Hello,

We are a university space group with a place on a commercial lunar lander. We need a small four-wheeled rover that students can drive from Earth to look round the landing site. We need three a year: one to test, one to fly and one spare.

It travels under the lander's deck in a space 420 x 320 mm and 210 mm high. Aim for 2.3 kg; 3 kg is the limit. The lander holds it by one M5 bolt through a 90-degree male cone, 24 mm across, with four keys for slots 5 mm wide and 3 mm deep. The flat deck can carry adjustable stops where you want them. An eight-way spring connector gives 28 V and a serial link in transit, and pushes with 3.2 N. Launch brings random vibration of 14.1 g rms along each axis; design for three sigma. On release the rover must leave level and survive a 1 m fall on the Moon, onto flat ground.

It then works on its own for 72 hours, in vacuum and dust, with the sun up to 45 degrees high. The electronics must stay under 40 °C. It covers 200 m in all, at 5 cm/s or better, and clears 60 mm stones. It must see ahead and behind at 2 megapixels or better, and talk to the lander at 2.4 GHz. In sand trials on Earth it must still drive with half its weight on one wheel.

Hardware should stay under 25,000 euros a rover, tooling included. We have machining, sheet metal, welding, a composites room and plastic and metal printing, and suppliers for casting, moulding, springs, coating and electronics.

Regards

---

## What the launch, the fall and 72 hours ask

I expect about 2.6 kg: 1.93 kg of chassis and four wheel sets of 0.17 kg.

- Launch: 2.6 kg x 3 x 14.1 g x 9.81 = 1,080 N along each axis.
- Fall: 2.6 x 1.62 x 1 m = 4.2 J, or 1.05 J a wheel.
- Earth trial: 12.8 N at 90 mm = 1.15 N m on one wheel.
- Energy: radio, processors, cameras, heater and drives average 1.5 W, so 72 h take 108 Wh.

## Choices that set the layout

| Question | Chosen | Rejected | Why it loses |
|---|---|---|---|
| Turning | run the two sides against each other | four steered wheels | four more 103 g gearmotors bring 3.0 kg before any pivot |
| Taking the fall | flexible wheels | stiff wheels that give 2 mm | 1.05 J / 2 mm = 525 N on average, which puts 1,550 N on a bearing rated at 840 N |
| Power | cells | solar cells on the lid | of 36 W of sun some 22 W stays as heat; the lid sheds 12.6 W at 20 °C |
| Body and wheels | sintered nylon | carbon laminate | lighter and stiffer, but three shells and twelve wheels must pay for moulds, and the inward flange needs a split one |
| Hold-down | behind the main board | over the centre of mass | the beam and its 28 mm release nut would run into board and battery |

The cost aim decides the fourth row. Nylon also lets the antenna sit inside the rear wall.

## Wheels that are the springs

Each wheel is a cup, closed toward the body, 180 mm over 18 grousers and 45 mm wide. The tread thins from 2.4 mm at the shoulder to 1.5 mm at the open edge, so the edge gives first. I estimate 1.08 J in 16 mm of travel, with the force rising late to about 240 N; the energy is only 3 % over the need, so the tread must take more before a drop test confirms it.

The side walls have 2.5 degrees of draft and the drives sit square to them, so the wheels lean out at the top. The belly is 75 mm up.

## A metal drive through a soft wall

| Wheel drive | Needed | Given |
|---|---|---|
| Torque, half the Earth weight | 1.15 N m | 7.7 mN m x 455 x 0.49 = 1.7 N m; peak 2.7 |
| Torque, turning on the spot on Earth, friction 0.8 | about 0.4 N m | the same |
| Speed | 5 cm/s | 4,200 / 455 = 9.2 rpm, 8.7 cm/s |
| Outer bearing in the fall | 240 N x 28 / 9.5 = 707 N | 840 N static |

The bearing figure takes the load at mid-tread, 28 mm outboard of the inner bearing; the bearings are 9.5 mm apart. They sit in an aluminium housing, and the axle slides on the gearhead's shaft, so the gearhead is spared the fall.

Nylon creeps under a clamp. Four pillars on the motor plate therefore pass through the wall and meet the housing metal to metal. Epoxy fills the 0.3 mm behind the wall. A nylon nest round each plate leads the wheel's moment into floor and end wall.

Opposite motors end 28 mm apart, so in-line gearheads fit. A felt ring behind the hub's labyrinth keeps dust out.

## Hanging from one bolt

The bolt is 56 mm behind the centre of mass. When launch pulls the rover down, the rear stops, 53 mm behind the bolt, push with 1,080 x 56 / 53 = 1,140 N, and the bolt and its release nut carry 2,220 N; preload and the nut's rating are still to be set. A one-piece H of 7075 sees 1,110 N x 69.5 mm / 305 mm³ = 253 MPa at its middle, against a yield near 500; fatigue is to be worked out. Its four ends are lands, flush with the lid, that meet the lander's stops. The shell hangs on it at six M4 inserts.

For a level release, two plungers 85 mm ahead of the centre of mass balance, with 5.4 N in all, the connector's 3.2 N, 143 mm behind it. The connector pushes 15 mm right of the centre line, and two equal plungers would leave its 48 N mm as roll. The left one therefore pushes with 3.05 N and the right one with 2.35 N, each 69.5 mm out.

## Warm cells under a cold mirror

Six cells give 76 Wh, too little. Twelve, six in series and two in parallel, give 151 Wh at 21.6 V.

The lid is the radiator. Its mirror film, bought to an absorptance of 0.08 and an emittance of 0.8, takes in 2.9 W and sheds 12.6 W at 20 °C. Two aluminium straps bring it the main board's heat. With so little power inside, the lid will often be very cold, so the cells have a 4 W heater, a blanket and foil on their trays.

## Eyes and leads

One 1936 x 1456 camera looks out of each end; a tall mast would have to fold to fit under the deck. All motors stand still in the chassis, so no cable crosses a joint. Apart from the antenna's coax and the cell leads, every lead plugs into the front or rear edge of one board.

## Pieces and processes

At three rovers a year nothing gets a mould or die.

| Pieces | Material | Process and what it asks |
|---|---|---|
| Shell, wheels, lattice bracket | PA12 | sintered; holes for machined parts get about 0.2 mm of play a side |
| Hold-down beam | aluminium 7075 | milled in one set-up; 5.5 mm inside corners |
| Motor plates | aluminium 6061 | milled, pillars and bores in one set-up |
| Hubs, housings, camera mounts, cone | aluminium 6061 | turned, then drilled or milled; hub's hexagon broached |
| Axles, spacers | stainless 303 | turned; axle's D-hole broached, with chip room |
| Lid, heat straps, camera shield | aluminium 5052 | laser-cut; straps bent |
| Clamp rings | aluminium 6061 | laser-cut |
| Rim, cell insulators | phenolic laminate | laser-cut |
| Battery trays | phenolic laminate | milled |
| Radiator film | silvered FEP | knife-cut on the liner; under a laser it gives off toxic fumes |
| Tray foils | PET | laser-cut on the liner |
| Cell strips | steel DC01 | laser-cut, nickel-plated |
| Seals, foam strips | felt, foam | laser-cut |
| Main board | FR4 | eight layers, reflowed; pin headers soldered by hand |

Bought: gearmotors, 6800 bearings, lenses, sensor boards, cells, heater, blanket, protection board, release nut, plungers, connectors, antenna, switch, gap pads, epoxy, cable fittings and fasteners.

## Closing the box

Inserts and antenna go in first. Each drive enters from inside and its housing from outside. Cameras, rear fittings, battery, board, hold-down and straps follow, then rim and lid. Wheels go on last. For service, one M4 screw frees a wheel and sixteen M2 screws free the lid, though its film must also be eased off the four lands.

## Check against the brief

- Three a year: met, without moulds.
- Space: met, 372 x 285 x 185 mm in 420 x 320 x 210.
- Mass: the 2.3 kg aim is missed by about 0.3 kg, the price of nylon; the 3 kg limit is met. Will 2.6 kg do, or shall we weigh and cost both body and wheels in laminate, with their moulds and the antenna moved outside?
- Lander's cone, keys and bolt: sizes met, 24 mm at 90 degrees, four 5 x 3 mm slots, M5. The lander must fit four stops that touch the lands. Does its cone stand over 2 mm off the deck, to clear the lid's screw heads?
- 28 V and serial link: provided; charging is to be tested.
- Launch: to be tested. I estimate local peaks of 46 MPa in the shell if the lid slips, against a yield of 48, and first modes near 40 Hz, low for a launch. The haunches over the ledges must be thickened, and the lander's lowest permitted mode asked.
- Level release: to be tested before any flight. On paper the plungers balance the connector fore and aft, 5.4 x 85 = 459 N mm against 3.2 x 143 = 458, and from side to side, 0.7 x 69.5 = 49 N mm against 3.2 x 15 = 48.
- Fall: to be tested. The outer bearing stays within its 840 N only while the 240 N acts within 33 mm of the inner one, and the open edge lies 50 mm out, which gives 1,260 N: the bearings must sit about 15 mm apart or be larger. One wheel landing alone would not take the whole 4.2 J, so the tilt at landing must be worked out.
- 72 hours: to be tested. On paper 151 Wh stand against 108, with the heater on for 15 % of the time; at about 30 % the margin is gone, so the pack's heat loss needs a sum.
- 200 m at 5 cm/s: met, 8.7 cm/s; the energy sum allows 220 m.
- 60 mm stones: met, at least 74 mm under the belly and 69 under the wheels' clamp rings, on hard ground.
- Half the weight on one wheel: met, 1.7 N m against 1.15.
- Two views: met, 2.8 megapixels each against 2.
- Radio: fitted; range to be tested.
- Under 40 °C: not shown. The lid has 9.7 W left at 20 °C for the board and for what sunlit shell, hot ground and dust add, which must be summed; the board is to be tested, and in the cold too.
- Dust and vacuum: to be tested, once gearheads and bearings have a vacuum grease specified.
- Cost: not costed; quotes must be held against the 25,000 euros before release. Printing without moulds, catalogue gearmotors and standard cells serve it.

design.py (build123d, millimetres) builds the pieces and their assembly, and ends with product, the parts list, where each made piece names the folder of its shop programs. Its other words: bodies: what moves as one, the first standing still; joins: how the copies of a body hold; joints: a tree, each at 0 in the pose drawn; couples: gears, screws, belts and cables; rolls: how it runs on the floor; cables: drawn only; order: each copy with the way it comes from, and how far; show: about six seconds of the product at work; along: threaded on before the wire is fixed; yearly: how many are made in a year; spec: the ratings, loads, sizes and flows of such a product; drives: what moves each axis; unit: two parts of one bought reducer or screw. Part 1 of 2:

FILE: design.py
"""A four-wheeled skid-steered lunar micro rover. The front is -y, the rover's left is +x."""
import math

from build123d import *


LENGTH, WIDTH, HEIGHT = 250, 175, 105  # at the top
BELLY = 75
TOP = BELLY + HEIGHT
DRAFT = 2.5
LEAN = math.tan(math.radians(DRAFT))
CORNER_R, EDGE_R = 5, 4
WALL = 1.5
FLANGE_T = 2.5  # inward flange under the lid
MOUTH_W, MOUTH_L, MOUTH_R = 147, 221, 6
RIB_T, RIB_H, KNEE_W, KNEE_H = 2, 5, 9, 25  # frames that carry battery and hold-down in the nylon
STRUT_W = 7  # two struts lead the launch's side load from the ledges into the floor
BOSS_D = 8
BREAK = 0.3  # lead-in chamfers and broken edges

# Threads: diameter -> pitch, clearance hole, cap head diameter, key
PITCH = {1.6: 0.35, 2: 0.4, 2.5: 0.45, 3: 0.5, 4: 0.7, 5: 0.8}
CLEAR = {1.6: 1.8, 2: 2.2, 2.5: 2.7, 3: 3.4, 4: 4.3, 5: 5.5}
HEAD = {1.6: 3, 2: 3.8, 2.5: 4.5, 3: 5.5, 4: 7}
KEY = {1.6: 1.5, 2: 1.5, 2.5: 2, 3: 2.5, 4: 3}
INSERT_L = {2: 4, 2.5: 4, 3: 5, 4: 8}
POINT = 1 / math.tan(math.radians(59))  # height of a drill's point for its radius

# Lid and rim
LID_W, LID_L, LID_R, LID_T, RIM_T = 164, 239, 6, 1, 1.5
LID_Z = TOP + RIM_T
SCREW_INSET, SIDE_PITCH, END_PITCH = 4.5, 55, 39
LID_SCREWS = [(s * (LID_W / 2 - SCREW_INSET), (k - 1.5) * SIDE_PITCH) for s in (-1, 1) for k in range(4)]
LID_SCREWS += [((k - 1.5) * END_PITCH, s * (LID_L / 2 - SCREW_INSET)) for s in (-1, 1) for k in range(4)]
PORT_D, PORT_Y = 32, 51
LID_SLIDE = 0.008  # either way, for each mm from the middle: 60 K of nylon against aluminium, and the print's 0.3 %
FILM_T, FILM_HOLE_D = 0.13, 6

WHEEL_D, WHEEL_W, BACK_R, EDGE_OF_TREAD_R, SHOULDER_R = 180, 45, 78, 81, 4
SKIN, SKIN_FROM_R, TREAD_T, SHOULDER_T, INNER_SHOULDER_R = 1.8, 42, 1.5, 2.4, 4
GROUSERS, GROUSER_ANGLE, CREST_T, ROOT_T = 18, 2, 1.8, 4
GROUSER_ROWS = [(3.5, 0.5), (11, 4.3), (24, 7), (WHEEL_W, WHEEL_D / 2 - EDGE_OF_TREAD_R)]  # along the axle, height
CREASE_W, CREASE_DEPTH, CREASE_FROM = 1, 0.4, 8  # where each pleat closes, inside the tread
SPOKES, SPOKE_W, SPOKE_T = 12, 5, 0.3  # flat tapes on the inside of the back
WHEEL_PAD_T = 3
WHEEL_PCD, WHEEL_SCREWS, WHEEL_SCREW_ANGLE = 35, 4, 25

# Axles: square to the drafted side walls. Stations run outward from the wall's outside.
WHEELBASE, AXLE_Z, WHEEL_GAP = 192, 91.5, 10
CORNERS = {"front left": (1, -1), "front right": (-1, -1), "rear left": (1, 1), "rear right": (-1, 1)}
PAD_T, BED, PILLAR_D = 2.7, 0.3, 5  # the wall at a drive, the epoxy behind it, and the motor plate's pillars through both
PILLAR_H = PAD_T + BED
MOUNT_W, MOUNT_H, MOUNT_R, MOUNT_PITCH_X, MOUNT_PITCH_Y = 38, 26, 4, 30, 17
MOUNT_HOLES = [(s * MOUNT_PITCH_X / 2, t * MOUNT_PITCH_Y / 2) for s in (-1, 1) for t in (-1, 1)]
PLATE_T, RECESS = 6.5, 3.5  # motor plate
GEAR_Z = -PILLAR_H - PLATE_T
NEST_W, NEST_H, NEST_SHIFT, NEST_PLAY = 48, 34, 2, 0.5  # the nylon's rim round a motor plate, set off toward the end wall
NOSE_D, FIT, WALL_PLAY = 24, 0.04, 0.2  # play of a machined fit, and a side in a printed hole
HOUSING_FLANGE_T, SPIGOT_L = 2.5, 6.2
HEAD_ROOM_D, HEAD_ROOM_Z, SHOULDER_D = 21.5, 0.5, 17
BEARING_ID, BEARING_OD, BEARING_W = 10, 19, 5  # 6800
SPACER_D, SPACER_BORE, SPACER_L = 12.6, 10.1, 4.5
INNER_BEARING_Z = 2
OUTER_BEARING_Z = INNER_BEARING_Z + BEARING_W + SPACER_L
SEAT_D = BEARING_OD - 0.01  # M7, for the outer bearing
SLIDING_SEAT_D, END_FLOAT = BEARING_OD + 0.01, 0.2  # H7: the inner bearing floats, so the hub screw never loads the balls
SEAL_D, SEAL_T, FELT_D, FELT_BORE = 21, 3, 21.6, 11.8
SEAL_Z = OUTER_BEARING_Z + BEARING_W + 0.5
NOSE_END = SEAL_Z + SEAL_T + BREAK
HUB_Z = WHEEL_GAP + WHEEL_PAD_T
HUB_D, HUB_FLANGE_T, HAT_D, HAT_BORE, HUB_PILOT_L, HEX_AF, HEX_L = 42, 4, 28, 25, 2, 8, 5
CROWN_T, HUB_BOSS_D, HEX_LEAD = 2.5, 15, 1
CLAMP_T = 1
HUB_LIP = WHEEL_PAD_T + CLAMP_T
HUB_DEPTH = OUTER_BEARING_Z + BEARING_W + SPACER_L - HUB_Z
HUB_H = HUB_DEPTH + HUB_PILOT_L + HEX_L
COLLAR_L = 8
JOURNAL_L = 2 * BEARING_W + SPACER_L
AXLE_L = HUB_Z + HUB_H - INNER_BEARING_Z - 0.6  # ends short of the hub's face, so that the screw clamps
AXLE_TIP_CHAMFER, SHAFT_HOLE_L, CHIP_ROOM, AXLE_THREAD_L = 1.3, 9, 6, 8.5
SHAFT_PLAY = 0.12  # in the D-hole: more than the two pilots can be out of line
WASHER_D, WASHER_T = 12, 1  # ISO 7093 M4

# Gearmotor: 22 mm planetary head on a 20 mm flat brushless motor
GEAR_D, GEAR_L, GEAR_PILOT_D, GEAR_PCD = 22, 46, 14, 17
SHAFT_D, SHAFT_L, SHAFT_FLAT = 6, 12, 2.5
MOTOR_D, MOTOR_FLANGE_T, MOTOR_L, MOTOR_TAB_H = 20, 3, 14, 22
RATIO, RATED_NM, PEAK_NM, MOTOR_RPM = 455, 1.7, 2.7, 4200  # 7.7 mN m, 49 % through the gears; rpm under that load at 21.6 V

# Cameras. Stations run outward from the wall's outside.
CAMERA_D, CAMERA_Z, CAMERA_PCD, REAR_CAMERA_X = 21, TOP - 21, 26, 45
CAMERA_PAD_T, CAMERA_FLANGE_D, CAMERA_FLANGE_T, CAMERA_L = 4.5, 32, 3, 20
HOOD_D, HOOD_BORE, HOOD_CONE_L, HOOD_L, HOOD_SETBACK, HOOD_PLAY = 19, 17, 3, 8, 0.3, 2 * WALL_PLAY
LENS_THREAD, LENS_PITCH = 12, 0.5  # M12 x 0.5 board lens
FOCUS, FOCUS_SCREW_Z, FOCUS_SCREW_L = 1, -11.5, 4  # the lens can be set this far either way, and is then locked
SENSOR_W, SENSOR_H, SENSOR_T, SENSOR_PITCH, SENSOR_THREAD_L, SENSOR_SOCKET_H = 18, 21, 1.6, 16.6, 4.5, 4
SHIELD_W, SHIELD_TOP, SHIELD_BORE, SHIELD_T = 38, 15, 16, 1

# Rear wall: lattice bracket with the lander connector; switch and antenna
BRACKET_X, BRACKET_Z, BRACKET_W, BRACKET_T = -15, 127, 48, 3
TRUSS_UP, TRUSS_DOWN, TRUSS_OUT, TRUSS_BAR, TRUSS_T, SHELF_OUT = 24, 26, 42, 3, 5, 24
BRACKET_HOLES = [(-18, 7), (15, 18), (15, -20)]
BRACKET_HOLE_D = 2.9  # ISO 273 medium for M2.5: bracket and wall are both printed, and their hole patterns differ by up to 0.3
UMBILICAL_OUT, UMBILICAL_PITCH, UMBILICAL_W, UMBILICAL_D, UMBILICAL_DROP = 15, 25, 18, 9, 9  # size E D-sub flange
GROMMET_DROP, GROMMET_D = 23, 6
SWITCH_X, SWITCH_Z, SWITCH_PAD_T, SWITCH_D, SWITCH_THREAD_L, SWITCH_L, SWITCH_NUT_T = -60, 150, 3, 12, 9, 20, 2.5
ANTENNA_Z, ANTENNA_W, ANTENNA_T = 114, 25, 4  # inside the wall: nylon lets radio through, as carbon would not

# Battery: 6S2P between two trays
STACK_Y, TRAY_Z = -32, BELLY + 7
POSTS = [(s * 60, t * 34) for s in (-1, 1) for t in (-1, 1)]
TRAY_W, TRAY_L, TRAY_T, TRAY_R, TRAY_FLOOR = 130, 78, 5, 5, 1.5
CUP_H, CUP_R, NOTCH_W, LEAD_HOLE_D = 14, 12, 92, 6
CELL_D, CELL_L, CELL_PITCH, CUP_D, COLUMNS, ROWS = 18.4, 65, 19.4, 18.7, 6, 2
BUTTON_H, INSULATOR_D, INSULATOR_BORE = 1.2, 17.6, 8
COLUMN_X = [(k - (COLUMNS - 1) / 2) * CELL_PITCH for k in range(COLUMNS)]
ROW_Y = [(k - (ROWS - 1) / 2) * CELL_PITCH for k in range(ROWS)]
LINK_T, LINK_LAP, LINK_R, EYE_D = 0.3, 5, 3, 1.6
LEAD_X = [COLUMN_X[0], *(x + CELL_PITCH / 2 for x in COLUMN_X[:-1]), COLUMN_X[-1]]
CELL_Z = TRAY_Z + TRAY_FLOOR + LINK_T
FOAM_W, FOAM_L, FOAM_T = 107, 10, 2  # firm silicone sponge, 170 kPa when squeezed 30 %: 270 N on the strips, against 234 N in launch
POST_L, SHORT_POST_L, STUD_L, POST_THREAD_L = 60, 10, 10, 7
UPPER_TRAY_TOP = TRAY_Z + 2 * TRAY_T + POST_L
HEATER_H, HEATER_T, HEATER_GLUE_T, HEATER_Z, HEATER_BRIDGE, THERMOSTAT_T = 38, 0.4, 0.15, TRAY_Z + CUP_H + 2, 6.5, 4.5
BLANKET_T, BLANKET_HOLE_D, FOIL_INSET = 1, 10, 1.5
PROTECTOR_W, PROTECTOR_L, PROTECTOR_T, PROTECTOR_PITCH, PROTECTOR_Y = 108, 16, 1.6, 102, -29

# Main board and its heat path to the lid
BOARD_W, BOARD_L, BOARD_T, BOARD_R, BOARD_HOLE = 132, 100, 1.6, 3, 3.2
BOARD_Z = UPPER_TRAY_TOP + SHORT_POST_L
BOARD_TOP = BOARD_Z + BOARD_T
# kind: width, height, body before and behind the pins (JST PH 8 and 4, Molex Micro-Fit 2, Hirose FH12-24S)
SOCKET_SIZES = {"signal": (17.9, 4.8, 6.25, 1.35), "load": (9.9, 4.8, 6.25, 1.35), "power": (9.65, 4.4, 8.9, 1), "ribbon": (15.2, 2, 4.4, 1.2)}
SOCKET_WALL, PLUG_IN, PLUG_OUT, PEG_D, PEG_SETBACK, PH_PITCH = 0.6, 5, 2.5, 3, 4.6, 2
# name: kind, x, front (-1) or rear (1) edge
SOCKETS = {
    "front left": ("signal", 28, -1), "front right": ("signal", -28, -1), "rear left": ("signal", 43, 1), "rear right": ("signal", -43, 1),
    "lander": ("signal", -22, 1), "heater": ("load", -45, -1), "release": ("load", 5, 1), "battery": ("power", 46, -1), "switch": ("power", -6.5, 1),
    "front camera": ("ribbon", 0, -1), "rear camera": ("ribbon", 22.5, 1),
}
PACK_FULL_V, MOTOR_PEAK_A, FUSE_A = 25.2, 0.53, 5
RADIO_AT, RADIO_JACK = (38, 6), (44, 12)
STRAP_T, STRAP_R, STRAP_L, STRAP_FOOT, STRAP_HOLE_X = 1, 1, 78, 9, 6
STRAP_TOP, STRAP_TOP_L, STRAP_STEP_Z = 18.5, 60, 8  # the upper part is shorter, so that a key reaches the screws
GAP_PAD_W, GAP_PAD_L, GAP_PAD_T, GAP_PAD_SQUEEZE = 12, 58, 2.5, 0.8
RAIL_TOP = LID_Z - (GAP_PAD_T - GAP_PAD_SQUEEZE) - STRAP_T  # each strap lies on a rail, beside the lid's screws, so the battery's stack has no part in the squeeze
STRAP_H = RAIL_TOP + STRAP_T - BOARD_TOP

# Hold-down: a keyed cone in the lid's port, over the release nut, on a beam with two rails. The lander's bolt draws the cone onto its mate, and four
# snubbers on the lander, set to touch, meet the lands at the rails' ends through the lid's film. The lands take pitch and roll, the keys take yaw
LAUNCH_N, MASS_Y = 1080, -5  # 2.6 kg at 3 x 14.1 g; where the centre of mass lies
BEAM_W, BEAM_H, BEAM_FLOOR, BEAM_WEB, BEAM_R = 36, 18, 3, 2, 5.5
BEAM_Z = RAIL_TOP - BEAM_H
RAIL_X, RAIL_T, RAIL_END_D, LAND_D, LAND_PLAY, FRONT_LAND_Y, REAR_LAND_Y = 69.5, 3, 7, 6, 0.75, -90, 104
FRONT_LANDS, REAR_LANDS = ([(s * RAIL_X, y - PORT_Y) for s in (-1, 1)] for y in (FRONT_LAND_Y, REAR_LAND_Y))  # from the cone's axis, as are the holes
LAND_H = LID_Z + LID_T - BEAM_Z
LUG_X, LUG_Y, LUG_W, LUG_L, LUG_T, LUG_SLIDE = 67, -100, 11, 17, 4, 2
BEAM_HOLES = [(s * 63, t * 10) for s in (-1, 1) for t in (-1, 1)]
LUG_HOLES = [(s * LUG_X, LUG_Y - PORT_Y) for s in (-1, 1)]
BEAM_WINDOW_X, BEAM_WINDOW_W, BEAM_WINDOW_L = 38, 34, 18
LEDGE_X, LEDGE_W, LEDGE_T, SHELF_T, SHELF_GUSSET_H = 57, 32, 9, 4, 26
CLIP_X, CLIP_Y, CLIP_W, CLIP_L, CLIP_T, CLIP_GAP = (41, -22, -41), 13.5, 16, 8, 1, 3.4  # cable clips under the beam
CONE_D, CONE_MOUTH_D, CONE_BORE, CONE_PILOT_D, CONE_PILOT_L, CONE_PCD, CONE_THREAD_L = 31, 24, 10, 14, 1.5, 25, 6
CONE_DEPTH, KEYWAY_W, KEYWAY_DEPTH = (CONE_MOUTH_D - CONE_BORE) / 2, 5, 3
DOWEL_D, DOWEL_L, DOWEL_PITCH, DOWEL_HOLE_L, REAM_ROOM = 4, 8, 23, 6, 1
DOWEL_SEAT_D, DOWEL_DRILL = DOWEL_D - 0.01, DOWEL_D - 0.2
DOWEL_SLIP_D = DOWEL_D + 0.05  # in the beam: takes up the 0.03 by which two reamed pitches differ; both holes stay round, to bear the launch's yaw
CONE_H = LID_Z + LID_T - BEAM_Z - BEAM_FLOOR
RELEASE_D, RELEASE_L, RELEASE_FLANGE_T = 19, 28, 3
# Kick-off: a plunger in each front land balances the lander connector's springs about the centre of mass, so the rover leaves level
CONTACTS_N, KICK_STROKE, PLUNGER_D, PLUNGER_L, PLUNGER_PIN_D, PLUNGER_SUNK = 3.2, 1.5, 3, 10, 1, 0.5
PLUNGER_THREAD_L = PLUNGER_SUNK + PLUNGER_L + 1.5

UP = (Align.CENTER, Align.CENTER, Align.MIN)
DOWN = (Align.CENTER, Align.CENTER, Align.MAX)


def ring_of(pcd, count, start):
    return [(pcd / 2 * math.cos(a), pcd / 2 * math.sin(a)) for a in (math.radians(start + k * 360 / count) for k in range(count))]


GEAR_HOLES, CAMERA_HOLES = ring_of(GEAR_PCD, 3, 30), ring_of(CAMERA_PCD, 3, 30)
WHEEL_HOLES, CONE_HOLES = ring_of(WHEEL_PCD, WHEEL_SCREWS, WHEEL_SCREW_ANGLE), ring_of(CONE_PCD, 4, 45)
SENSOR_HOLES, DOWEL_HOLES = ring_of(SENSOR_PITCH, 2, 90), ring_of(DOWEL_PITCH, 2, 0)
PROTECTOR_HOLES = [(s * PROTECTOR_PITCH / 2, PROTECTOR_Y) for s in (-1, 1)]


def wall_place(sx, sy, along, z):
    """A place on the outside of the wall that faces (sx, sy): z points out of it, y up it."""
    out = (WIDTH if sx else LENGTH) / 2 - (TOP - z) * LEAN
    origin = (sx * out, along, z) if sx else (along, sy * out, z)
    return Location(Plane(origin, x_dir=(-sy, sx, 0), z_dir=(sx, sy, -LEAN)))


AXLES = [wall_place(side, 0, end * WHEELBASE / 2, AXLE_Z) for side, end in CORNERS.values()]
CAMERAS = [wall_place(0, -1, 0, CAMERA_Z), wall_place(0, 1, REAR_CAMERA_X, CAMERA_Z)]
BRACKET = wall_place(0, 1, BRACKET_X, BRACKET_Z)
GROMMET = BRACKET * Pos(0, -GROMMET_DROP)
UMBILICAL = BRACKET * Pos(0, 0, UMBILICAL_OUT) * Rot(-90, 0, 0)
SWITCH = wall_place(0, 1, SWITCH_X, SWITCH_Z)
ANTENNA = wall_place(0, 1, REAR_CAMERA_X, ANTENNA_Z) * Pos(0, 0, -WALL - ANTENNA_T)
STACK, HOLD_DOWN, FLIP = Pos(0, STACK_Y), Pos(0, PORT_Y, BEAM_Z), Rot(0, 180, 0)
STRAPS = [STACK * Pos(0, 0, BOARD_TOP) * Rot(0, 0, turn) * Pos(POSTS[-1][0] - STRAP_HOLE_X, 0) for turn in (0, 180)]
CELLS = [STACK * (Pos(x, y, CELL_Z) if k % 2 else Pos(x, y, CELL_Z + CELL_L) * FLIP) for k, x in enumerate(COLUMN_X) for y in ROW_Y]
TRAYS = [STACK * Pos(0, 0, TRAY_Z), STACK * Pos(0, 0, UPPER_TRAY_TOP) * FLIP]


def socket_place(name):
    """The middle of a socket's mouth, on the board's top; y points out of it."""
    _, x, edge = SOCKETS[name]
    return STACK * Pos(x, edge * BOARD_L / 2, BOARD_TOP) * Rot(0, 0, 90 - 90 * edge)


def sockets_of(kind):
    return [socket_place(name) for name in SOCKETS if SOCKETS[name][0] == kind]


def section(*points, plane=Plane.XZ):
    """A closed outline; on XZ its points are (radius, z) of a turned piece."""
    with BuildSketch(plane) as sketch:
        with BuildLine():
            Polyline(*points, close=True)
        make_face()
    return sketch.sketch


def tapped(d, depth):
    """Half section of a blind tapped hole below z = 0, with its tapping hole and the drill's point."""
    r, drilled = (d - PITCH[d]) / 2, depth + 3 * PITCH[d]
    return section((0, 0), (d / 2, 0), (d / 2, -depth), (r, -depth), (r, -drilled), (0, -drilled - r * POINT))


def blind_thread(d, depth):
    with BuildPart() as hole:
        revolve(tapped(d, depth), Axis.Z)
    return hole.part


# ---------------------------------------------------------------- shell and lid

def tub(inset, top):
    """The drafted box, inset from the shell's outside, from the belly up to top."""
    with BuildPart() as box:
        for size, plane, mode in ((WIDTH, Plane.XZ, Mode.ADD), (LENGTH, Plane.YZ, Mode.INTERSECT)):
            side = [(size / 2 - inset - (TOP - z) * LEAN, z) for z in (BELLY + inset, top)]
            extrude(section(*side, *[(-u, z) for u, z in side[::-1]], plane=plane), LENGTH, both=True, mode=mode)
        fillet([e for e in box.edges() if abs(e.tangent_at().Z) > 0.9], CORNER_R - inset)
        faces = box.faces().sort_by(Axis.Z)
        fillet(faces[0].edges() + faces[-1].edges(), EDGE_R - inset)
    return box.part


def shell_room():
    """The room inside the shell, less its frames, pads, ledges and bosses"""
    half, floor = WIDTH / 2, BELLY + WALL
    with BuildPart() as room:
        add(tub(WALL, TOP - FLANGE_T))
        with BuildSketch(Plane.XY.offset(TOP)):
            RectangleRounded(MOUTH_W, MOUTH_L, MOUTH_R)
        extrude(amount=-2 * FLANGE_T)
        # three frames
        top, foot = half - WALL - RIB_H, half - WALL - RIB_H - (HEIGHT - WALL - RIB_H) * LEAN
        side = [(half, BELLY), (half, TOP), (top, TOP), (foot + KNEE_H * LEAN, floor + RIB_H + KNEE_H), (foot - KNEE_W, floor + RIB_H)]
        frame = side + [(-x, z) for x, z in side[::-1]]
        for y in (STACK_Y + POSTS[0][1], STACK_Y + POSTS[1][1], PORT_Y):
            extrude(section(*frame, plane=Plane.XZ.offset(-y)), RIB_T / 2, both=True, mode=Mode.SUBTRACT)
        # ledges for the hold-down beam, each on two gussets
        for s in (-1, 1):
            with Locations((s * (LEDGE_X + half) / 2, PORT_Y, BEAM_Z)):
                Box(half - LEDGE_X, LEDGE_W, LEDGE_T, align=DOWN, mode=Mode.SUBTRACT)
            gusset = [(s * LEDGE_X, BEAM_Z - LEDGE_T), (s * half, BEAM_Z - LEDGE_T), (s * half, BELLY), (s * foot, BELLY)]
            for y in (PORT_Y - (LEDGE_W - RIB_T) / 2, PORT_Y + (LEDGE_W - RIB_T) / 2):
                extrude(section(*gusset, plane=Plane.XZ.offset(-y)), RIB_T / 2, both=True, mode=Mode.SUBTRACT)
            strut = [(s * (LEDGE_X + STRUT_W), BEAM_Z - LEDGE_T / 2), (0, floor - 1), (-s * STRUT_W, floor - 1), (-s * STRUT_W, floor + 1), (s * LEDGE_X, BEAM_Z - 1)]
            extrude(section(*strut, plane=Plane.XZ.offset(-PORT_Y)), STRUT_W / 2, both=True, mode=Mode.SUBTRACT)
            # over the ledge the lid's side load bends the frame, which flares there into a haunch as thick as the strut
            haunch = [(s * MOUTH_W / 2, BEAM_Z - 1), (s * half, BEAM_Z - 1), (s * half, TOP), (s * top, TOP)]
            extrude(section(*haunch, plane=Plane.XZ.offset(-PORT_Y)), STRUT_W / 2, both=True, mode=Mode.SUBTRACT)
            # a shelf in each front corner, for the rail's lug
            inner, back = LUG_X - LUG_W / 2, LUG_Y + LUG_W / 2
            with Locations((s * (inner + half) / 2, (back - LENGTH / 2) / 2, BEAM_Z)):
                Box(half - inner, back + LENGTH / 2, SHELF_T, align=DOWN, mode=Mode.SUBTRACT)
            with Locations((s * LUG_X, LUG_Y, BEAM_Z)):
                Cylinder(LUG_W / 2 - 0.3, LEDGE_T, align=DOWN, mode=Mode.SUBTRACT)
            gusset = [(s * LUG_X, BEAM_Z - 1), (s * half, BEAM_Z - 1), (s * half, BEAM_Z - SHELF_GUSSET_H), (s * LUG_X, BEAM_Z - LEDGE_T + 1)]
            extrude(section(*gusset, plane=Plane.XZ.offset(-LUG_Y)), RIB_T / 2, both=True, mode=Mode.SUBTRACT)
        with Locations(*AXLES):
            Box(MOUNT_W + 4, NEST_H, PAD_T, align=DOWN, mode=Mode.SUBTRACT)
        # a nest round each motor plate, level with its back, leads the wheel's moment in the fall into floor and end wall
        for place, (side, end) in zip(AXLES, CORNERS.values()):
            with BuildSketch(Plane(place)):
                with Locations((side * end * NEST_SHIFT, 0)):
                    Rectangle(NEST_W, NEST_H)
                RectangleRounded(MOUNT_W + 2 * NEST_PLAY, MOUNT_H + 2 * NEST_PLAY, MOUNT_R + NEST_PLAY, mode=Mode.SUBTRACT)
            extrude(amount=GEAR_Z, mode=Mode.SUBTRACT)
        with Locations(*CAMERAS):
            Cylinder(CAMERA_FLANGE_D / 2 + 1, CAMERA_PAD_T, align=DOWN, mode=Mode.SUBTRACT)
        with Locations(SWITCH):
            Cylinder(SWITCH_D / 2 + 4, SWITCH_PAD_T, align=DOWN, mode=Mode.SUBTRACT)
        with Locations(*[BRACKET * Pos(*at) for at in BRACKET_HOLES]):
            Cylinder(BOSS_D / 2, INSERT_L[2.5] + 1, align=DOWN, mode=Mode.SUBTRACT)
        with Locations(*[(x, y, TOP) for x, y in LID_SCREWS]):
            Cylinder(BOSS_D / 2 - 0.8, INSERT_L[2] + 2, align=DOWN, mode=Mode.SUBTRACT)
        with Locations(*[(x, STACK_Y + y, TRAY_Z) for x, y in POSTS]):
            Cylinder(BOSS_D / 2 + 1, TRAY_Z - BELLY, align=DOWN, mode=Mode.SUBTRACT)
    return room.part


def make_shell():
    with BuildPart() as shell:
        add(tub(0, TOP))
        add(shell_room(), mode=Mode.SUBTRACT)
        with Locations(*AXLES):
            CounterSinkHole(NOSE_D / 2 + WALL_PLAY, NOSE_D / 2 + WALL_PLAY + BREAK, PAD_T + 1, 90)
        with Locations(*on_axles(0, MOUNT_HOLES)):
            Hole(PILLAR_D / 2 + WALL_PLAY, PAD_T + 1)
        with Locations(*[place * FLIP for place in on_cameras(-CAMERA_PAD_T)]):
            CounterSinkHole(CAMERA_D / 2, CAMERA_D / 2 + BREAK, CAMERA_PAD_T + 1, 90)
        with Locations(*on_cameras(0, CAMERA_HOLES)):
            CounterSinkHole(CLEAR[1.6] / 2, HEAD[1.6] / 2, CAMERA_PAD_T + 1, 90)
        for place, d in ((GROMMET, GROMMET_D), (SWITCH, SWITCH_D + 2 * WALL_PLAY)):
            with Locations(place):
                Hole(d / 2, SWITCH_PAD_T + 1)
        # seats for heat-set inserts, with room for the screws' tips
        seats = [(2, 7, [Pos(x, y, TOP) for x, y in LID_SCREWS]), (2.5, 6, [BRACKET * Pos(*at) for at in BRACKET_HOLES]),
                 (4, LEDGE_T + 0.1, [HOLD_DOWN * Pos(*at) for at in BEAM_HOLES + LUG_HOLES]), (3, INSERT_L[3] + 0.8, [STACK * Pos(x, y, TRAY_Z) for x, y in POSTS])]
        for d, depth, places in seats:
            with Locations(*places):
                Cylinder((d + 1) / 2, INSERT_L[d], align=DOWN, mode=Mode.SUBTRACT)
                Cylinder(CLEAR[d] / 2, depth, align=DOWN, mode=Mode.SUBTRACT)
    return shell.part


def lid_outline():
    """Its slots point at the middle, so that the lid stays centred while the shell grows and shrinks."""
    with BuildSketch() as outline:
        RectangleRounded(LID_W, LID_L, LID_R)
        for x, y in LID_SCREWS:
            with Locations((x, y)):
                SlotCenterToCenter(round(2 * LID_SLIDE * math.hypot(x, y), 1), CLEAR[2] + 0.2, math.degrees(math.atan2(y, x)), mode=Mode.SUBTRACT)
    return outline.sketch


def make_rim():
    """Dark laminate frame that insulates the radiator from the shell."""
    with BuildPart() as rim:
        with BuildSketch():
            add(lid_outline())
            RectangleRounded(MOUTH_W, MOUTH_L, MOUTH_R, mode=Mode.SUBTRACT)
        extrude(amount=RIM_T)
    return rim.part


def lid_blank():
    with BuildSketch() as blank:
        add(lid_outline())
        with Locations((0, PORT_Y)):
            Circle(PORT_D / 2, mode=Mode.SUBTRACT)
            with Locations(*FRONT_LANDS, *REAR_LANDS):  # the hold-down's lands lie flush, under the film
                Circle(LAND_D / 2 + LAND_PLAY, mode=Mode.SUBTRACT)
    return blank.sketch


def round_openings(face):
    """The port and the lands' holes, as against the screws' slots."""
    return [wire for wire in face.inner_wires() if len(wire.edges()) == 1]


def make_lid():
    """The radiator's plate. Its outline and round openings are broken on both faces, so that they cut neither glove nor film"""
    with BuildPart() as lid:
        extrude(lid_blank(), LID_T)
        chamfer([edge for face in lid.faces().filter_by(Plane.XY) for wire in (face.outer_wire(), *round_openings(face)) for edge in wire.edges()], BREAK)
    return lid.part


def make_radiator_film():
    with BuildPart() as film:
        with BuildSketch():
            RectangleRounded(LID_W - 2 * BREAK, LID_L - 2 * BREAK, LID_R - BREAK)  # ends where the lid's chamfers begin
            with Locations((0, PORT_Y)):
                Circle(PORT_D / 2 + BREAK, mode=Mode.SUBTRACT)
                with Locations(*FRONT_LANDS):  # for the plungers' pins
                    Circle(PLUNGER_D / 2, mode=Mode.SUBTRACT)
            with Locations(*LID_SCREWS):
                Circle(FILM_HOLE_D / 2, mode=Mode.SUBTRACT)
        extrude(amount=FILM_T)
    return film.part


# ---------------------------------------------------------------- wheel and drive

def tread_r(z):
    return BACK_R + (EDGE_OF_TREAD_R - BACK_R) * z / WHEEL_W


def lining_r(z):
    return tread_r(z) - SHOULDER_T + (SHOULDER_T - TREAD_T) * z / WHEEL_W


def grouser():
    """A pinched pleat that grows from the wheel's shoulder to a point at the open edge."""
    with BuildPart() as pleat:
        for z, height in GROUSER_ROWS:
            root, crest = tread_r(z) - TREAD_T / 4, tread_r(z) + height
            wide = CREST_T + (ROOT_T - CREST_T) * min(1, height / GROUSER_ROWS[1][1])
            with BuildSketch(Plane.XY.offset(z)):
                with BuildLine():
                    Line((root, -wide / 2), (root, wide / 2))
                    Line((crest, -CREST_T / 2), (crest, CREST_T / 2))
                    for s in (-1, 1):
                        Bezier((root, s * wide / 2), (root + (crest - root) / 5, s * CREST_T / 2), (crest, s * CREST_T / 2))
                make_face()
        loft()
    return pleat.part


def crease():
    with BuildPart() as groove:
        for z, sunk in ((CREASE_FROM, -0.1), (2 * CREASE_FROM, CREASE_DEPTH), (WHEEL_W, CREASE_DEPTH)):
            tip = lining_r(z) + sunk
            add(section((tip, 0), (tip - 2 * CREASE_DEPTH, CREASE_W), (tip - 2 * CREASE_DEPTH, -CREASE_W), plane=Plane.XY.offset(z)))
        loft(ruled=True)
    return groove.part


def make_wheel():
    """A bottle cap: closed toward the body, open outward."""
    bore, nave = HAT_D / 2 + WALL_PLAY, HUB_D / 2 + 0.5
    with BuildPart() as wheel:
        with BuildSketch(Plane.XZ) as cup:
            Polygon((bore, 0), (BACK_R, 0), (EDGE_OF_TREAD_R, WHEEL_W), (lining_r(WHEEL_W), WHEEL_W), (lining_r(SKIN), SKIN),
                    (SKIN_FROM_R, SKIN), (nave, WHEEL_PAD_T), (bore, WHEEL_PAD_T), align=None)
            fillet(cup.vertices().sort_by_distance((BACK_R, 0, 0))[0], SHOULDER_R)
            fillet(cup.vertices().sort_by_distance((lining_r(SKIN), SKIN, 0))[0], INNER_SHOULDER_R)
        revolve(axis=Axis.Z)
        with BuildSketch(Plane.XY.offset(SKIN + SPOKE_T)):
            with PolarLocations(nave, SPOKES, start_angle=15):
                Rectangle(lining_r(SKIN) - nave - 1, SPOKE_W, align=(Align.MIN, Align.CENTER))
        extrude(amount=-2 * SPOKE_T)
        pleat, fold = grouser(), crease()
        with PolarLocations(0, GROUSERS, start_angle=GROUSER_ANGLE):
            add(pleat)
            add(fold, mode=Mode.SUBTRACT)
        with Locations(*WHEEL_HOLES):
            Hole(CLEAR[2.5] / 2 + 0.1, 2 * WHEEL_PAD_T)
    return wheel.part


def make_clamp_ring():
    with BuildPart() as ring:
        with BuildSketch():
            Circle(HUB_D / 2)
            Circle(HAT_D / 2 + 0.1, mode=Mode.SUBTRACT)
            with Locations(*WHEEL_HOLES):
                Circle(CLEAR[2.5] / 2, mode=Mode.SUBTRACT)
        extrude(amount=CLAMP_T)
    return ring.part


def make_hub():
    """A hat over the bearing housing, with which it makes a dust labyrinth. z = 0 bears on the wheel"""
    hat, bore, flange, pilot, boss, crown = HAT_D / 2, HAT_BORE / 2, HUB_D / 2, BEARING_ID / 2, HUB_BOSS_D / 2, HUB_DEPTH + CROWN_T
    with BuildPart() as hub:
        revolve(section((bore + BREAK, -HUB_LIP), (hat - BREAK, -HUB_LIP), (hat, BREAK - HUB_LIP), (hat, 0), (flange - BREAK, 0), (flange, BREAK),
                        (flange, HUB_FLANGE_T - BREAK), (flange - BREAK, HUB_FLANGE_T), (hat, HUB_FLANGE_T), (hat, crown - 1), (hat - 1, crown), (boss + 1, crown), (boss, crown + 1),
                        (boss, HUB_H - BREAK), (boss - BREAK, HUB_H), (HEX_AF / 2, HUB_H), (HEX_AF / 2, HUB_DEPTH + HUB_PILOT_L + HEX_LEAD), (pilot, HUB_DEPTH + HUB_PILOT_L), (pilot, HUB_DEPTH + BREAK),
                        (pilot + BREAK, HUB_DEPTH), (bore, HUB_DEPTH), (bore, BREAK - HUB_LIP)), Axis.Z)
        with BuildSketch(Plane.XY.offset(HUB_H)):
            RegularPolygon(HEX_AF / 2, 6, major_radius=False)
        extrude(amount=-HEX_L, mode=Mode.SUBTRACT)
        with Locations(*WHEEL_HOLES):
            Hole(2.5 / 2)  # tapped M2.5
    return hub.part


def shaft_hole():
    """The D that slides on the gearhead's shaft, so that no thrust reaches the gearhead"""
    with BuildSketch() as hole:
        Circle((SHAFT_D + SHAFT_PLAY) / 2)
        with Locations((0, SHAFT_FLAT + SHAFT_PLAY / 2)):
            Rectangle(SHAFT_D, SHAFT_D, align=(Align.CENTER, Align.MIN), mode=Mode.SUBTRACT)
    return hole.sketch


def make_axle():
    """A D-hole takes the gearhead's torque, a hexagon gives it to the hub. z = 0 is the bearing shoulder"""
    collar, journal, pilot, mouth = SPACER_D / 2, BEARING_ID / 2, (BEARING_ID - FIT) / 2, SHAFT_D / 2 + BREAK
    floor, drill = SHAFT_HOLE_L + CHIP_ROOM - COLLAR_L, SHAFT_FLAT
    with BuildPart() as axle:
        revolve(section((0, floor + drill * POINT), (drill, floor), (drill, mouth - drill - COLLAR_L), (mouth, -COLLAR_L),
                        (collar, -COLLAR_L), (collar, 0), (journal, 0), (journal, JOURNAL_L), (pilot, JOURNAL_L + BREAK),
                        (pilot, AXLE_L - AXLE_TIP_CHAMFER), (pilot - AXLE_TIP_CHAMFER, AXLE_L), (0, AXLE_L)), Axis.Z)
        extrude(Pos(0, 0, -COLLAR_L) * shaft_hole(), SHAFT_HOLE_L, mode=Mode.SUBTRACT)
        with BuildSketch(Plane.XY.offset(AXLE_L)):
            Circle(collar)
            RegularPolygon((HEX_AF - FIT) / 2, 6, major_radius=False, mode=Mode.SUBTRACT)
        extrude(amount=-HEX_L, mode=Mode.SUBTRACT)
        thread = blind_thread(4, AXLE_THREAD_L)
        with Locations((0, 0, AXLE_L)):
            add(thread, mode=Mode.SUBTRACT)
    return axle.part


def make_spacer():
    """Between the bearings' inner rings, and again as the sleeve that the seal runs on"""
    with BuildPart() as spacer:
        Cylinder(SPACER_D / 2, SPACER_L, align=UP)
        Hole(SPACER_BORE / 2)
        chamfer(spacer.edges().filter_by(GeomType.CIRCLE).group_by(Axis.Z)[-1], BREAK)
    return spacer.part


def make_dust_seal():
    """A felt ring, squeezed a seventh between the housing's mouth and the sleeve; the hub shuts it in"""
    with BuildPart() as seal:
        Cylinder(FELT_D / 2, SEAL_T, align=UP)
        Hole(FELT_BORE / 2)
    return seal.part


def make_bearing_housing():
    """Two 6800 seats either side of a shoulder. z = 0 bears on the motor plate's pillars, flush with the wall."""
    nose, spigot, seat, shoulder, room, seal = NOSE_D / 2, (NOSE_D - FIT) / 2, SEAT_D / 2, SHOULDER_D / 2, HEAD_ROOM_D / 2, SEAL_D / 2
    sliding, stop = SLIDING_SEAT_D / 2, INNER_BEARING_Z + BEARING_W + END_FLOAT
    with BuildPart() as housing:
        with BuildSketch():
            RectangleRounded(MOUNT_W, MOUNT_H, MOUNT_R)
            Circle(seal + 1, mode=Mode.SUBTRACT)
            with Locations(*MOUNT_HOLES):
                Circle(CLEAR[2.5] / 2, mode=Mode.SUBTRACT)
        extrude(amount=HOUSING_FLANGE_T)
        revolve(section((room, -SPIGOT_L), (spigot - BREAK, -SPIGOT_L), (spigot, BREAK - SPIGOT_L), (spigot, 0), (nose, 0), (nose, NOSE_END - BREAK), (nose - BREAK, NOSE_END),
                        (seal + BREAK, NOSE_END), (seal, NOSE_END - BREAK), (seal, SEAL_Z), (seat + BREAK, SEAL_Z), (seat, SEAL_Z - BREAK), (seat, OUTER_BEARING_Z),
                        (shoulder, OUTER_BEARING_Z), (shoulder, stop), (sliding, stop), (sliding, HEAD_ROOM_Z + BREAK), (sliding + BREAK, HEAD_ROOM_Z), (room, HEAD_ROOM_Z)), Axis.Z)
    return housing.part


def make_motor_plate():
    """Carries the gearhead on z = 0 and is bedded on the wall; its recess takes the housing's spigot. Four pillars pass through
    the wall and seat the housing metal to metal, so no nylon is in the clamp. The gearhead's face sets the thin webs between pilot and screws, which carry no load"""
    with BuildPart() as plate:
        with BuildSketch():
            RectangleRounded(MOUNT_W, MOUNT_H, MOUNT_R)
        extrude(amount=PLATE_T)
        with Locations((0, 0, PLATE_T)):
            CounterBoreHole(GEAR_PILOT_D / 2, NOSE_D / 2, RECESS)
            chamfer(plate.faces().sort_by(Axis.Z)[-1].inner_wires()[0].edges(), BREAK)
            with Locations(*GEAR_HOLES):
                Hole(CLEAR[2] / 2)
            with Locations(*MOUNT_HOLES):
                Cylinder(PILLAR_D / 2, PILLAR_H, align=UP)
        chamfer(plate.edges().group_by(Axis.Z)[-1], BREAK)
        with Locations(*MOUNT_HOLES):
            Hole(2.5 / 2)  # tapped M2.5
    return plate.part


def make_drive_bedding():
    """Epoxy paste between motor plate and wall: it cures as thick as the printed wall leaves room for"""
    with BuildPart() as bedding:
        with BuildSketch():
            RectangleRounded(MOUNT_W, MOUNT_H, MOUNT_R)
            Circle(NOSE_D / 2 + BREAK, mode=Mode.SUBTRACT)
            with Locations(*MOUNT_HOLES):
                Circle(PILLAR_D / 2 + WALL_PLAY, mode=Mode.SUBTRACT)
        extrude(amount=BED)
    return bedding.part


def make_gearhead_case():
    """Bought; z = 0 is its mounting face"""
    r, pilot, shaft = GEAR_D / 2, (GEAR_PILOT_D - FIT) / 2, SHAFT_D / 2 + 0.03
    with BuildPart() as case:
        revolve(section((shaft, 1.5), (pilot - BREAK, 1.5), (pilot, 1.5 - BREAK), (pilot, 0), (r - BREAK, 0), (r, -BREAK), (r, -GEAR_L), (2.5, -GEAR_L),
                        (2.5, 2 - GEAR_L), (r - 2, 2 - GEAR_L), (r - 2, -12), (shaft, -12)), Axis.Z)
        with Locations(*GEAR_HOLES):
            Cylinder(2 / 2, 4, align=DOWN, mode=Mode.SUBTRACT)
    return case.part


def make_gearhead_output():
    """Bought: the shaft with its flat; the four planet carriers, which each have a speed of their own, are drawn as one with it"""
    shaft, carrier = SHAFT_D / 2 - 0.005, GEAR_D / 2 - 2.3
    with BuildPart() as output:
        stages = [point for k in range(3) for z in [-19.5 - 8 * k] for point in ((carrier, z), (3, z), (3, z - 1), (carrier, z - 1))]
        revolve(section((0, SHAFT_L), (shaft - BREAK, SHAFT_L), (shaft, SHAFT_L - BREAK), (shaft, -12.1), (carrier, -12.1), *stages,
                        (carrier, 2.1 - GEAR_L), (2.3, 2.1 - GEAR_L), (2.3, 7 - GEAR_L), (0, 7 - GEAR_L)), Axis.Z)
        with Locations((0, SHAFT_FLAT + 1, SHAFT_L)):
            Box(SHAFT_D, 2, SHAFT_L - 2, align=DOWN, mode=Mode.SUBTRACT)
    return output.part


def make_motor_stator():
    """Bought: flange, Hall board with its lead tab, and windings; z = 0 bears on the gearhead"""
    with BuildPart() as stator:
        Cylinder(MOTOR_D / 2, MOTOR_FLANGE_T + 1, align=DOWN)
        Cylinder(MOTOR_D / 2 - 2.2, MOTOR_L - 1.6, align=DOWN)
        with Locations((0, MOTOR_TAB_H / 2, -MOTOR_FLANGE_T)):
            Box(14, MOTOR_TAB_H, 1, align=DOWN)
        with Locations((0, MOTOR_TAB_H - 3, -MOTOR_FLANGE_T)):
            Box(12, 6, 3, align=UP)
        Hole(1.03)
    return stator.part


def make_motor_rotor():
    """Bought: magnet bell, shaft and sun pinion"""
    bell, mouth = MOTOR_D / 2, -MOTOR_FLANGE_T - 1.5
    with BuildPart() as rotor:
        revolve(section((0, 6.5), (2, 6.5), (2, 0.1), (1, 0.1), (1, 1.5 - MOTOR_L), (bell - 2, 1.5 - MOTOR_L), (bell - 2, mouth), (bell, mouth),
                        (bell, 0.5 - MOTOR_L), (bell - 0.5, -MOTOR_L), (0, -MOTOR_L)), Axis.Z)
    return rotor.part


def make_bearing_inner():
    with BuildPart() as ring:
        Cylinder(12.9 / 2, BEARING_W, align=UP)
        Hole(BEARING_ID / 2)
    return ring.part


def make_bearing_outer():
    outer, land, shield = BEARING_OD / 2, SHOULDER_D / 2, 13 / 2
    with BuildPart() as ring:
        revolve(section((land, 0), (outer, 0), (outer, BEARING_W), (land, BEARING_W), (land, BEARING_W - BREAK), (shield, BEARING_W - BREAK), (shield, BREAK), (land, BREAK)), Axis.Z)
    return ring.part


# ---------------------------------------------------------------- cameras and rear wall

def make_camera_mount():
    """Black hood and lens holder in one; a tube key passes round the lens's head. z = 0 is the wall's outside."""
    barrel, flange, back = (CAMERA_D - HOOD_PLAY) / 2, CAMERA_FLANGE_D / 2, -CAMERA_PAD_T - CAMERA_FLANGE_T
    with BuildPart() as mount:
        revolve(section((HOOD_D / 2, -HOOD_SETBACK), (barrel - BREAK, -HOOD_SETBACK), (barrel, -HOOD_SETBACK - BREAK), (barrel, -CAMERA_PAD_T), (flange, -CAMERA_PAD_T),
                        (flange, back), (barrel, back), (barrel, -CAMERA_L), (LENS_THREAD / 2, -CAMERA_L), (LENS_THREAD / 2, -HOOD_L), (HOOD_BORE / 2, -HOOD_L),
                        (HOOD_BORE / 2, -HOOD_CONE_L)), Axis.Z)
        with Locations(*CAMERA_HOLES):
            Hole(1.6 / 2, CAMERA_L)  # tapped M1.6
        thread = blind_thread(1.6, SENSOR_THREAD_L)
        with Locations(*[Pos(x, y, -CAMERA_L) * FLIP for x, y in SENSOR_HOLES]):
            add(thread, mode=Mode.SUBTRACT)
        with Locations(Pos(0, 0, FOCUS_SCREW_Z) * Rot(0, 90, 0)):
            Cylinder(2 / 2, CAMERA_D, align=UP, mode=Mode.SUBTRACT)  # tapped M2
    return mount.part


def make_lens():
    """Bought, with two notches in its rim for the focusing key; z = 0 is the shoulder of its head"""
    with BuildPart() as lens:
        with BuildSketch(Plane.XZ):
            with BuildLine():
                Polyline((5, 4), (6, 4.5), (7, 4.5), (7, 0), (LENS_THREAD / 2, 0), (LENS_THREAD / 2, -8), (0, -8), (0, 5))
                RadiusArc((0, 5), (5, 4), 13)
            make_face()
        revolve(axis=Axis.Z)
        with Locations((0, 0, 3)), GridLocations(14, 0, 2, 1):
            Box(2.4, 1.5, 2, align=UP, mode=Mode.SUBTRACT)
    return lens.part


def make_image_sensor():
    """Bought board camera: sensor in front, upright ribbon socket behind"""
    with BuildPart() as sensor:
        Box(SENSOR_W, SENSOR_H, SENSOR_T, align=DOWN)
        Box(8, 7, 1.2, align=UP)
        with Locations((0, 0, -SENSOR_T)):
            Box(SOCKET_SIZES["ribbon"][0], 3, SENSOR_SOCKET_H, align=DOWN)
        with Locations(*SENSOR_HOLES):
            Hole(CLEAR[1.6] / 2)
    return sensor.part


def make_camera_shield():
    """Pale doubler round the rear lens."""
    with BuildPart() as shield:
        with BuildSketch() as outline:
            with BuildLine():
                Polyline((-SHIELD_W / 2, 0), (-SHIELD_W / 2, SHIELD_TOP), (SHIELD_W / 2, SHIELD_TOP), (SHIELD_W / 2, 0))
                ThreePointArc((SHIELD_W / 2, 0), (0, -SHIELD_W / 2), (-SHIELD_W / 2, 0))
            make_face()
            fillet(outline.vertices().group_by(Axis.Y)[-1], 2)
            Circle(SHIELD_BORE / 2, mode=Mode.SUBTRACT)
            with Locations(*CAMERA_HOLES):
                Circle(CLEAR[1.6] / 2, mode=Mode.SUBTRACT)
        extrude(amount=SHIELD_T)
    return shield.part

def make_lattice_bracket():
    """A shelf for the lander connector, on a triangular truss. z = 0 bears on the rear wall."""
    half, t = BRACKET_W / 2, BRACKET_T
    with BuildSketch() as middles:  # the middle lines of the outer bars
        Polygon((TRUSS_UP, t), (-TRUSS_DOWN, TRUSS_OUT), (-TRUSS_DOWN, t), align=None)
        offset(amount=-TRUSS_BAR / 2)
    head, heel, toe = (Vector(middles.vertices().sort_by_distance(corner)[0]) for corner in ((TRUSS_UP, 0), (-TRUSS_DOWN, 0), (-TRUSS_DOWN, TRUSS_OUT)))
    back, slope, sole = (head + heel) / 2, (head + toe) / 2, (heel + toe) / 2
    with BuildPart() as bracket:
        extrude(section((-half, -t), (half - 14, -t), (half - 14, -TRUSS_DOWN), (half, -TRUSS_DOWN), (half, TRUSS_UP), (half - 14, TRUSS_UP), (half - 14, 12), (-half, 12), plane=Plane.XY), t, dir=(0, 0, 1))
        with BuildSketch(Plane.YZ.offset(half - TRUSS_T)):
            Polygon((TRUSS_UP, 0), (TRUSS_UP, t), (-TRUSS_DOWN, TRUSS_OUT), (-TRUSS_DOWN, 0), align=None)
            for corners in ((head, back, slope), (back, heel, sole), (slope, sole, toe), (back, sole, slope)):
                with BuildSketch(mode=Mode.PRIVATE) as window:
                    Polygon(*corners, align=None)
                    offset(amount=-TRUSS_BAR / 2)
                    fillet(window.vertices(), 1)
                add(window.sketch_local, mode=Mode.SUBTRACT)
        extrude(amount=TRUSS_T)
        with Locations((0, -t / 2, 0)):
            Box(BRACKET_W, t, SHELF_OUT, align=UP)
        extrude(section((0, t), (12, t), (0, SHELF_OUT), plane=Plane.YZ.offset(-half)), t - 1, dir=(1, 0, 0))
        extrude(section((half - 14, t), (half, t), (half, TRUSS_OUT - 2 * t), (half - TRUSS_T, TRUSS_OUT - 2 * t), plane=Plane.XZ.offset(TRUSS_DOWN)), t, dir=(0, 1, 0))  # against a knock from the side
        with Locations(Pos(0, 0, UMBILICAL_OUT) * Rot(-90, 0, 0)):
            with GridLocations(UMBILICAL_PITCH, 0, 2, 1):
                Cylinder(BOSS_D / 2, 2 * t, align=DOWN)
                Cylinder((2.5 + 1) / 2, INSERT_L[2.5], align=DOWN, mode=Mode.SUBTRACT)
                Cylinder(CLEAR[2.5] / 2, 2 * t, align=DOWN, mode=Mode.SUBTRACT)
            Box(UMBILICAL_W + 2 * WALL_PLAY, UMBILICAL_D + 2 * WALL_PLAY, 2 * t, align=DOWN, mode=Mode.SUBTRACT)
        with Locations(*BRACKET_HOLES):
            Cylinder(BRACKET_HOLE_D / 2, t, align=UP, mode=Mode.SUBTRACT)
    return bracket.part


def make_lander_connector():
    """Bought: eight spring contacts that part as the rover drops."""
    with BuildPart() as connector:
        Box(UMBILICAL_PITCH + 6, 12.5, 1, align=UP)
        with GridLocations(UMBILICAL_PITCH, 0, 2, 1):
            Hole(CLEAR[2.5] / 2)
        with BuildSketch():
            RectangleRounded(UMBILICAL_W, UMBILICAL_D, 2)
        extrude(amount=-UMBILICAL_DROP)
        with BuildSketch():
            RectangleRounded(UMBILICAL_W - 1, UMBILICAL_D - 1, 2)
        extrude(amount=5)
        with GridLocations(3, 3, 4, 2):
            Cylinder(0.6, 7, align=UP)
    return connector.part


def make_grommet():
    neck = GROMMET_D / 2
    with BuildPart() as grommet:
        revolve(section((1.5, 1.5), (neck + 1, 1.5), (neck + 1.5, 0), (neck, 0), (neck, -WALL), (neck + 1.5, -WALL), (neck + 1, -WALL - 1.5), (1.5, -WALL - 1.5)), Axis.Z)
    return grommet.part


def make_switch():
    """Bought: turned with a screwdriver, so that no knock can switch the rover off"""
    bush, body = SWITCH_D / 2, SWITCH_D / 2 - 0.8
    with BuildPart() as switch:
        revolve(section((0, 1.5), (bush + 1, 1.5), (bush + 1.5, 0), (bush, 0), (bush, -SWITCH_THREAD_L), (body, -SWITCH_THREAD_L), (body, 5 - SWITCH_L), (0, 5 - SWITCH_L)), Axis.Z)
        Box(9, 0.8, SWITCH_L, align=DOWN)
        with Locations((0, 0, 1.5)):
            Box(1, 7, 1.2, align=DOWN, mode=Mode.SUBTRACT)
    return switch.part


def make_antenna():
    with BuildPart() as antenna:
        with BuildSketch():
            RectangleRounded(ANTENNA_W, ANTENNA_W, 3)
        extrude(amount=ANTENNA_T)
    return antenna.part


# ---------------------------------------------------------------- battery

def cell_pocket():
    with BuildSketch() as pocket:
        with GridLocations(CELL_PITCH, CELL_PITCH, COLUMNS, ROWS):
            Circle(CUP_D / 2)
        Rectangle(2 * (COLUMN_X[-1] + LINK_LAP) + 1, 2 * (ROW_Y[-1] + LINK_LAP) + 1)
    return pocket.sketch


def cup_outline(grow=0.0):
    with BuildSketch() as outline:
        RectangleRounded(2 * (COLUMN_X[-1] + CUP_R + grow), 2 * (ROW_Y[-1] + CUP_R + grow), CUP_R + grow)
    return outline.sketch


def tray_outline():
    with BuildSketch() as outline:
        RectangleRounded(TRAY_W, TRAY_L, TRAY_R)
        with GridLocations(0, TRAY_L, 1, 2):
            RectangleRounded(NOTCH_W, TRAY_L - 2 * (ROW_Y[-1] + CUP_R) - 1, CUP_R / 2, mode=Mode.SUBTRACT)
    return outline.sketch


def make_battery_tray():
    """One under the cells, one upside down on them. The cells are bonded into its scalloped wall, 1 mm apart; the holes let leads and gas out"""
    with BuildPart() as tray:
        extrude(tray_outline(), TRAY_T)
        extrude(cup_outline(), CUP_H)
        extrude(Pos(0, 0, TRAY_FLOOR) * cell_pocket(), CUP_H, mode=Mode.SUBTRACT)
        for d, holes in ((LEAD_HOLE_D, [(x, 0) for x in LEAD_X]), (CLEAR[3], POSTS), (2, PROTECTOR_HOLES)):  # the last are tapped M2
            with Locations(*holes):
                Hole(d / 2)
    return tray.part


def make_tray_foil():
    """Aluminised tape on a tray's back, which would otherwise radiate the heater's warmth away"""
    with BuildPart() as foil:
        with BuildSketch():
            add(cup_outline(-FOIL_INSET))
            with Locations(*[(x, 0) for x in LEAD_X]):
                Circle(LEAD_HOLE_D / 2, mode=Mode.SUBTRACT)
        extrude(amount=FILM_T)
    return foil.part


def make_pack_blanket():
    """Bought multilayer blanket, wrapped from tray to tray and taped, with a hole for the heater's leads"""
    with BuildPart() as blanket:
        extrude(cup_outline(BLANKET_T), POST_L)
        extrude(cup_outline(), POST_L, mode=Mode.SUBTRACT)
        with Locations(Pos(LEAD_X[1], 0, HEATER_Z + HEATER_H / 2 - TRAY_Z - TRAY_T) * Rot(90, 0, 0)):
            Cylinder(BLANKET_HOLE_D / 2, TRAY_L, align=UP, mode=Mode.SUBTRACT)
    return blanket.part


def make_cell():
    r, shoulder = CELL_D / 2, CELL_L - BUTTON_H
    with BuildPart() as cell:
        revolve(section((0, 0), (r - 0.4, 0), (r, 0.5), (r, shoulder - 0.5), (r - 0.4, shoulder), (3.3, shoulder), (3.3, CELL_L), (0, CELL_L)), Axis.Z)
    return cell.part


def make_cell_insulator():
    """Round each button, level with it: it keeps the strip off the can's negative rim"""
    with BuildPart() as ring:
        Cylinder(INSULATOR_D / 2, BUTTON_H, align=UP)
        Hole(INSULATOR_BORE / 2)
    return ring.part


def bus_plate(columns):
    """Nickel-plated battery strip, spot welded across the ends of one or two columns of cells; its lead is soldered into the eye first"""
    with BuildPart() as plate:
        with BuildSketch():
            RectangleRounded((columns - 1) * CELL_PITCH + 2 * LINK_LAP, 2 * (ROW_Y[-1] + LINK_LAP), LINK_R)
            Circle(EYE_D / 2, mode=Mode.SUBTRACT)
        extrude(amount=LINK_T)
    return plate.part


def make_cell_link():
    return bus_plate(2)


def make_end_strip():
    return bus_plate(1)


def make_foam_strip():
    with BuildPart() as strip:
        with BuildSketch():
            RectangleRounded(FOAM_W, FOAM_L, 1)
        extrude(amount=FOAM_T)
    return strip.part


def make_heater():
    """Bought foil, laid round all twelve cells, with its thermostat block"""
    with BuildPart() as heater:
        with BuildSketch():
            for grow, mode in ((HEATER_T, Mode.ADD), (HEATER_GLUE_T, Mode.SUBTRACT)):
                with GridLocations(CELL_PITCH, CELL_PITCH, COLUMNS, ROWS):
                    Circle(CELL_D / 2 + grow, mode=mode)
                Rectangle(2 * (COLUMN_X[-1] + HEATER_BRIDGE + grow), 2 * (ROW_Y[-1] + HEATER_BRIDGE + grow), mode=mode)
        extrude(amount=HEATER_H)
        with Locations((LEAD_X[1], ROW_Y[0] - HEATER_BRIDGE, HEATER_H / 2)):
            Box(6, THERMOSTAT_T, 14, align=(Align.CENTER, Align.MAX, Align.CENTER))
    return heater.part


def make_protection_board():
    """Bought; the header along its inner edge takes the seven cell leads"""
    with BuildPart() as board:
        Box(PROTECTOR_W, PROTECTOR_L, PROTECTOR_T, align=UP)
        with Locations((0, PROTECTOR_L / 2 - 2.5)):
            Box(2 * COLUMN_X[-1] + 3, 5, 6.5, align=UP)
        with Locations((0, -3)), GridLocations(14, 0, 5, 1):
            Box(6, 5, PROTECTOR_T + 1.7, align=UP)
        with Locations((SOCKETS["battery"][1] - 12, 2.5 - PROTECTOR_L / 2)):
            Box(7, 5, 5.5, align=UP)
        with GridLocations(PROTECTOR_PITCH, 0, 2, 1):
            Hole(CLEAR[2] / 2)
    return board.part


def standoff(length):
    with BuildPart() as post:
        with BuildSketch():
            RegularPolygon(5.5 / 2, 6, major_radius=False)
        extrude(amount=length)
        Cylinder(3 / 2, STUD_L, align=DOWN)
        with Locations((0, 0, length)):
            Cylinder(3 / 2, POST_THREAD_L, align=DOWN, mode=Mode.SUBTRACT)
    return post.part


def make_long_standoff():
    return standoff(POST_L)


def make_short_standoff():
    return standoff(SHORT_POST_L)


# ---------------------------------------------------------------- main board

def make_main_board():
    with BuildPart() as board:
        with BuildSketch():
            RectangleRounded(BOARD_W, BOARD_L, BOARD_R)
            with Locations(*POSTS):
                Circle(BOARD_HOLE / 2, mode=Mode.SUBTRACT)
            with Locations(*[(x, edge * (BOARD_L / 2 - PEG_SETBACK)) for kind, x, edge in SOCKETS.values() if kind == "power"]):
                Circle(PEG_D / 2, mode=Mode.SUBTRACT)
        extrude(amount=BOARD_T)
    return board.part


def make_socket(kind):
    """Bought side-entry header with a keyway in its roof; the ribbon's has a slit."""
    width, height, front, back = SOCKET_SIZES[kind]
    with BuildPart() as socket:
        with Locations((0, -(front + back) / 2)):
            Box(width, front + back, height, align=UP)
        with Locations((0, 0, height / 2)):
            if kind == "ribbon":
                Box(width - 2.5, 2 * 3, 0.4, mode=Mode.SUBTRACT)
            else:
                Box(width - 2 * SOCKET_WALL, 2 * PLUG_IN, height - 2 * SOCKET_WALL, mode=Mode.SUBTRACT)
                Box(2, 2 * PLUG_IN, height, align=UP, mode=Mode.SUBTRACT)
    return socket.part


def make_plug(kind):
    """Bought crimp housing with its key."""
    width, height = SOCKET_SIZES[kind][:2]
    with BuildPart() as plug:
        with Locations((0, (PLUG_OUT - PLUG_IN) / 2, height / 2)):
            Box(width - 2 * SOCKET_WALL + FIT, PLUG_IN + PLUG_OUT, height - 2 * SOCKET_WALL)
            Box(1.8, PLUG_IN + PLUG_OUT, height / 2, align=UP)
        with Locations((0, PLUG_OUT - 0.5, height / 2)):
            Box(width, 1, height - 2 * SOCKET_WALL)
    return plug.part


def make_heat_strap():
    """A channel from the board's ground land up to the rail's top, under the radiator; its long leg flexes to suit. x = 0 is the web's back"""
    t = STRAP_T
    with BuildPart() as strap:
        with BuildSketch(Plane.XZ) as profile:
            Polygon((0, 0), (STRAP_FOOT, 0), (STRAP_FOOT, t), (t, t), (t, STRAP_H - t), (STRAP_TOP, STRAP_H - t), (STRAP_TOP, STRAP_H), (0, STRAP_H), align=None)
            for corner, radius in (((0, 0), STRAP_R + t), ((t, t), STRAP_R), ((0, STRAP_H), STRAP_R + t), ((t, STRAP_H - t), STRAP_R)):
                fillet(profile.vertices().sort_by_distance((*corner, 0))[0], radius)
        extrude(amount=STRAP_L / 2, both=True)
        with Locations((0, 0, STRAP_STEP_Z)), GridLocations(0, STRAP_L, 1, 2):
            Box(2 * STRAP_TOP, STRAP_L - STRAP_TOP_L, STRAP_H, align=UP, mode=Mode.SUBTRACT)
        with Locations(*[(STRAP_HOLE_X, y) for _, y in POSTS[:2]]):
            Hole(CLEAR[3] / 2)
    return strap.part


def make_gap_pad():
    with BuildPart() as pad:
        Box(GAP_PAD_W, GAP_PAD_L, GAP_PAD_T, align=UP)
    return pad.part
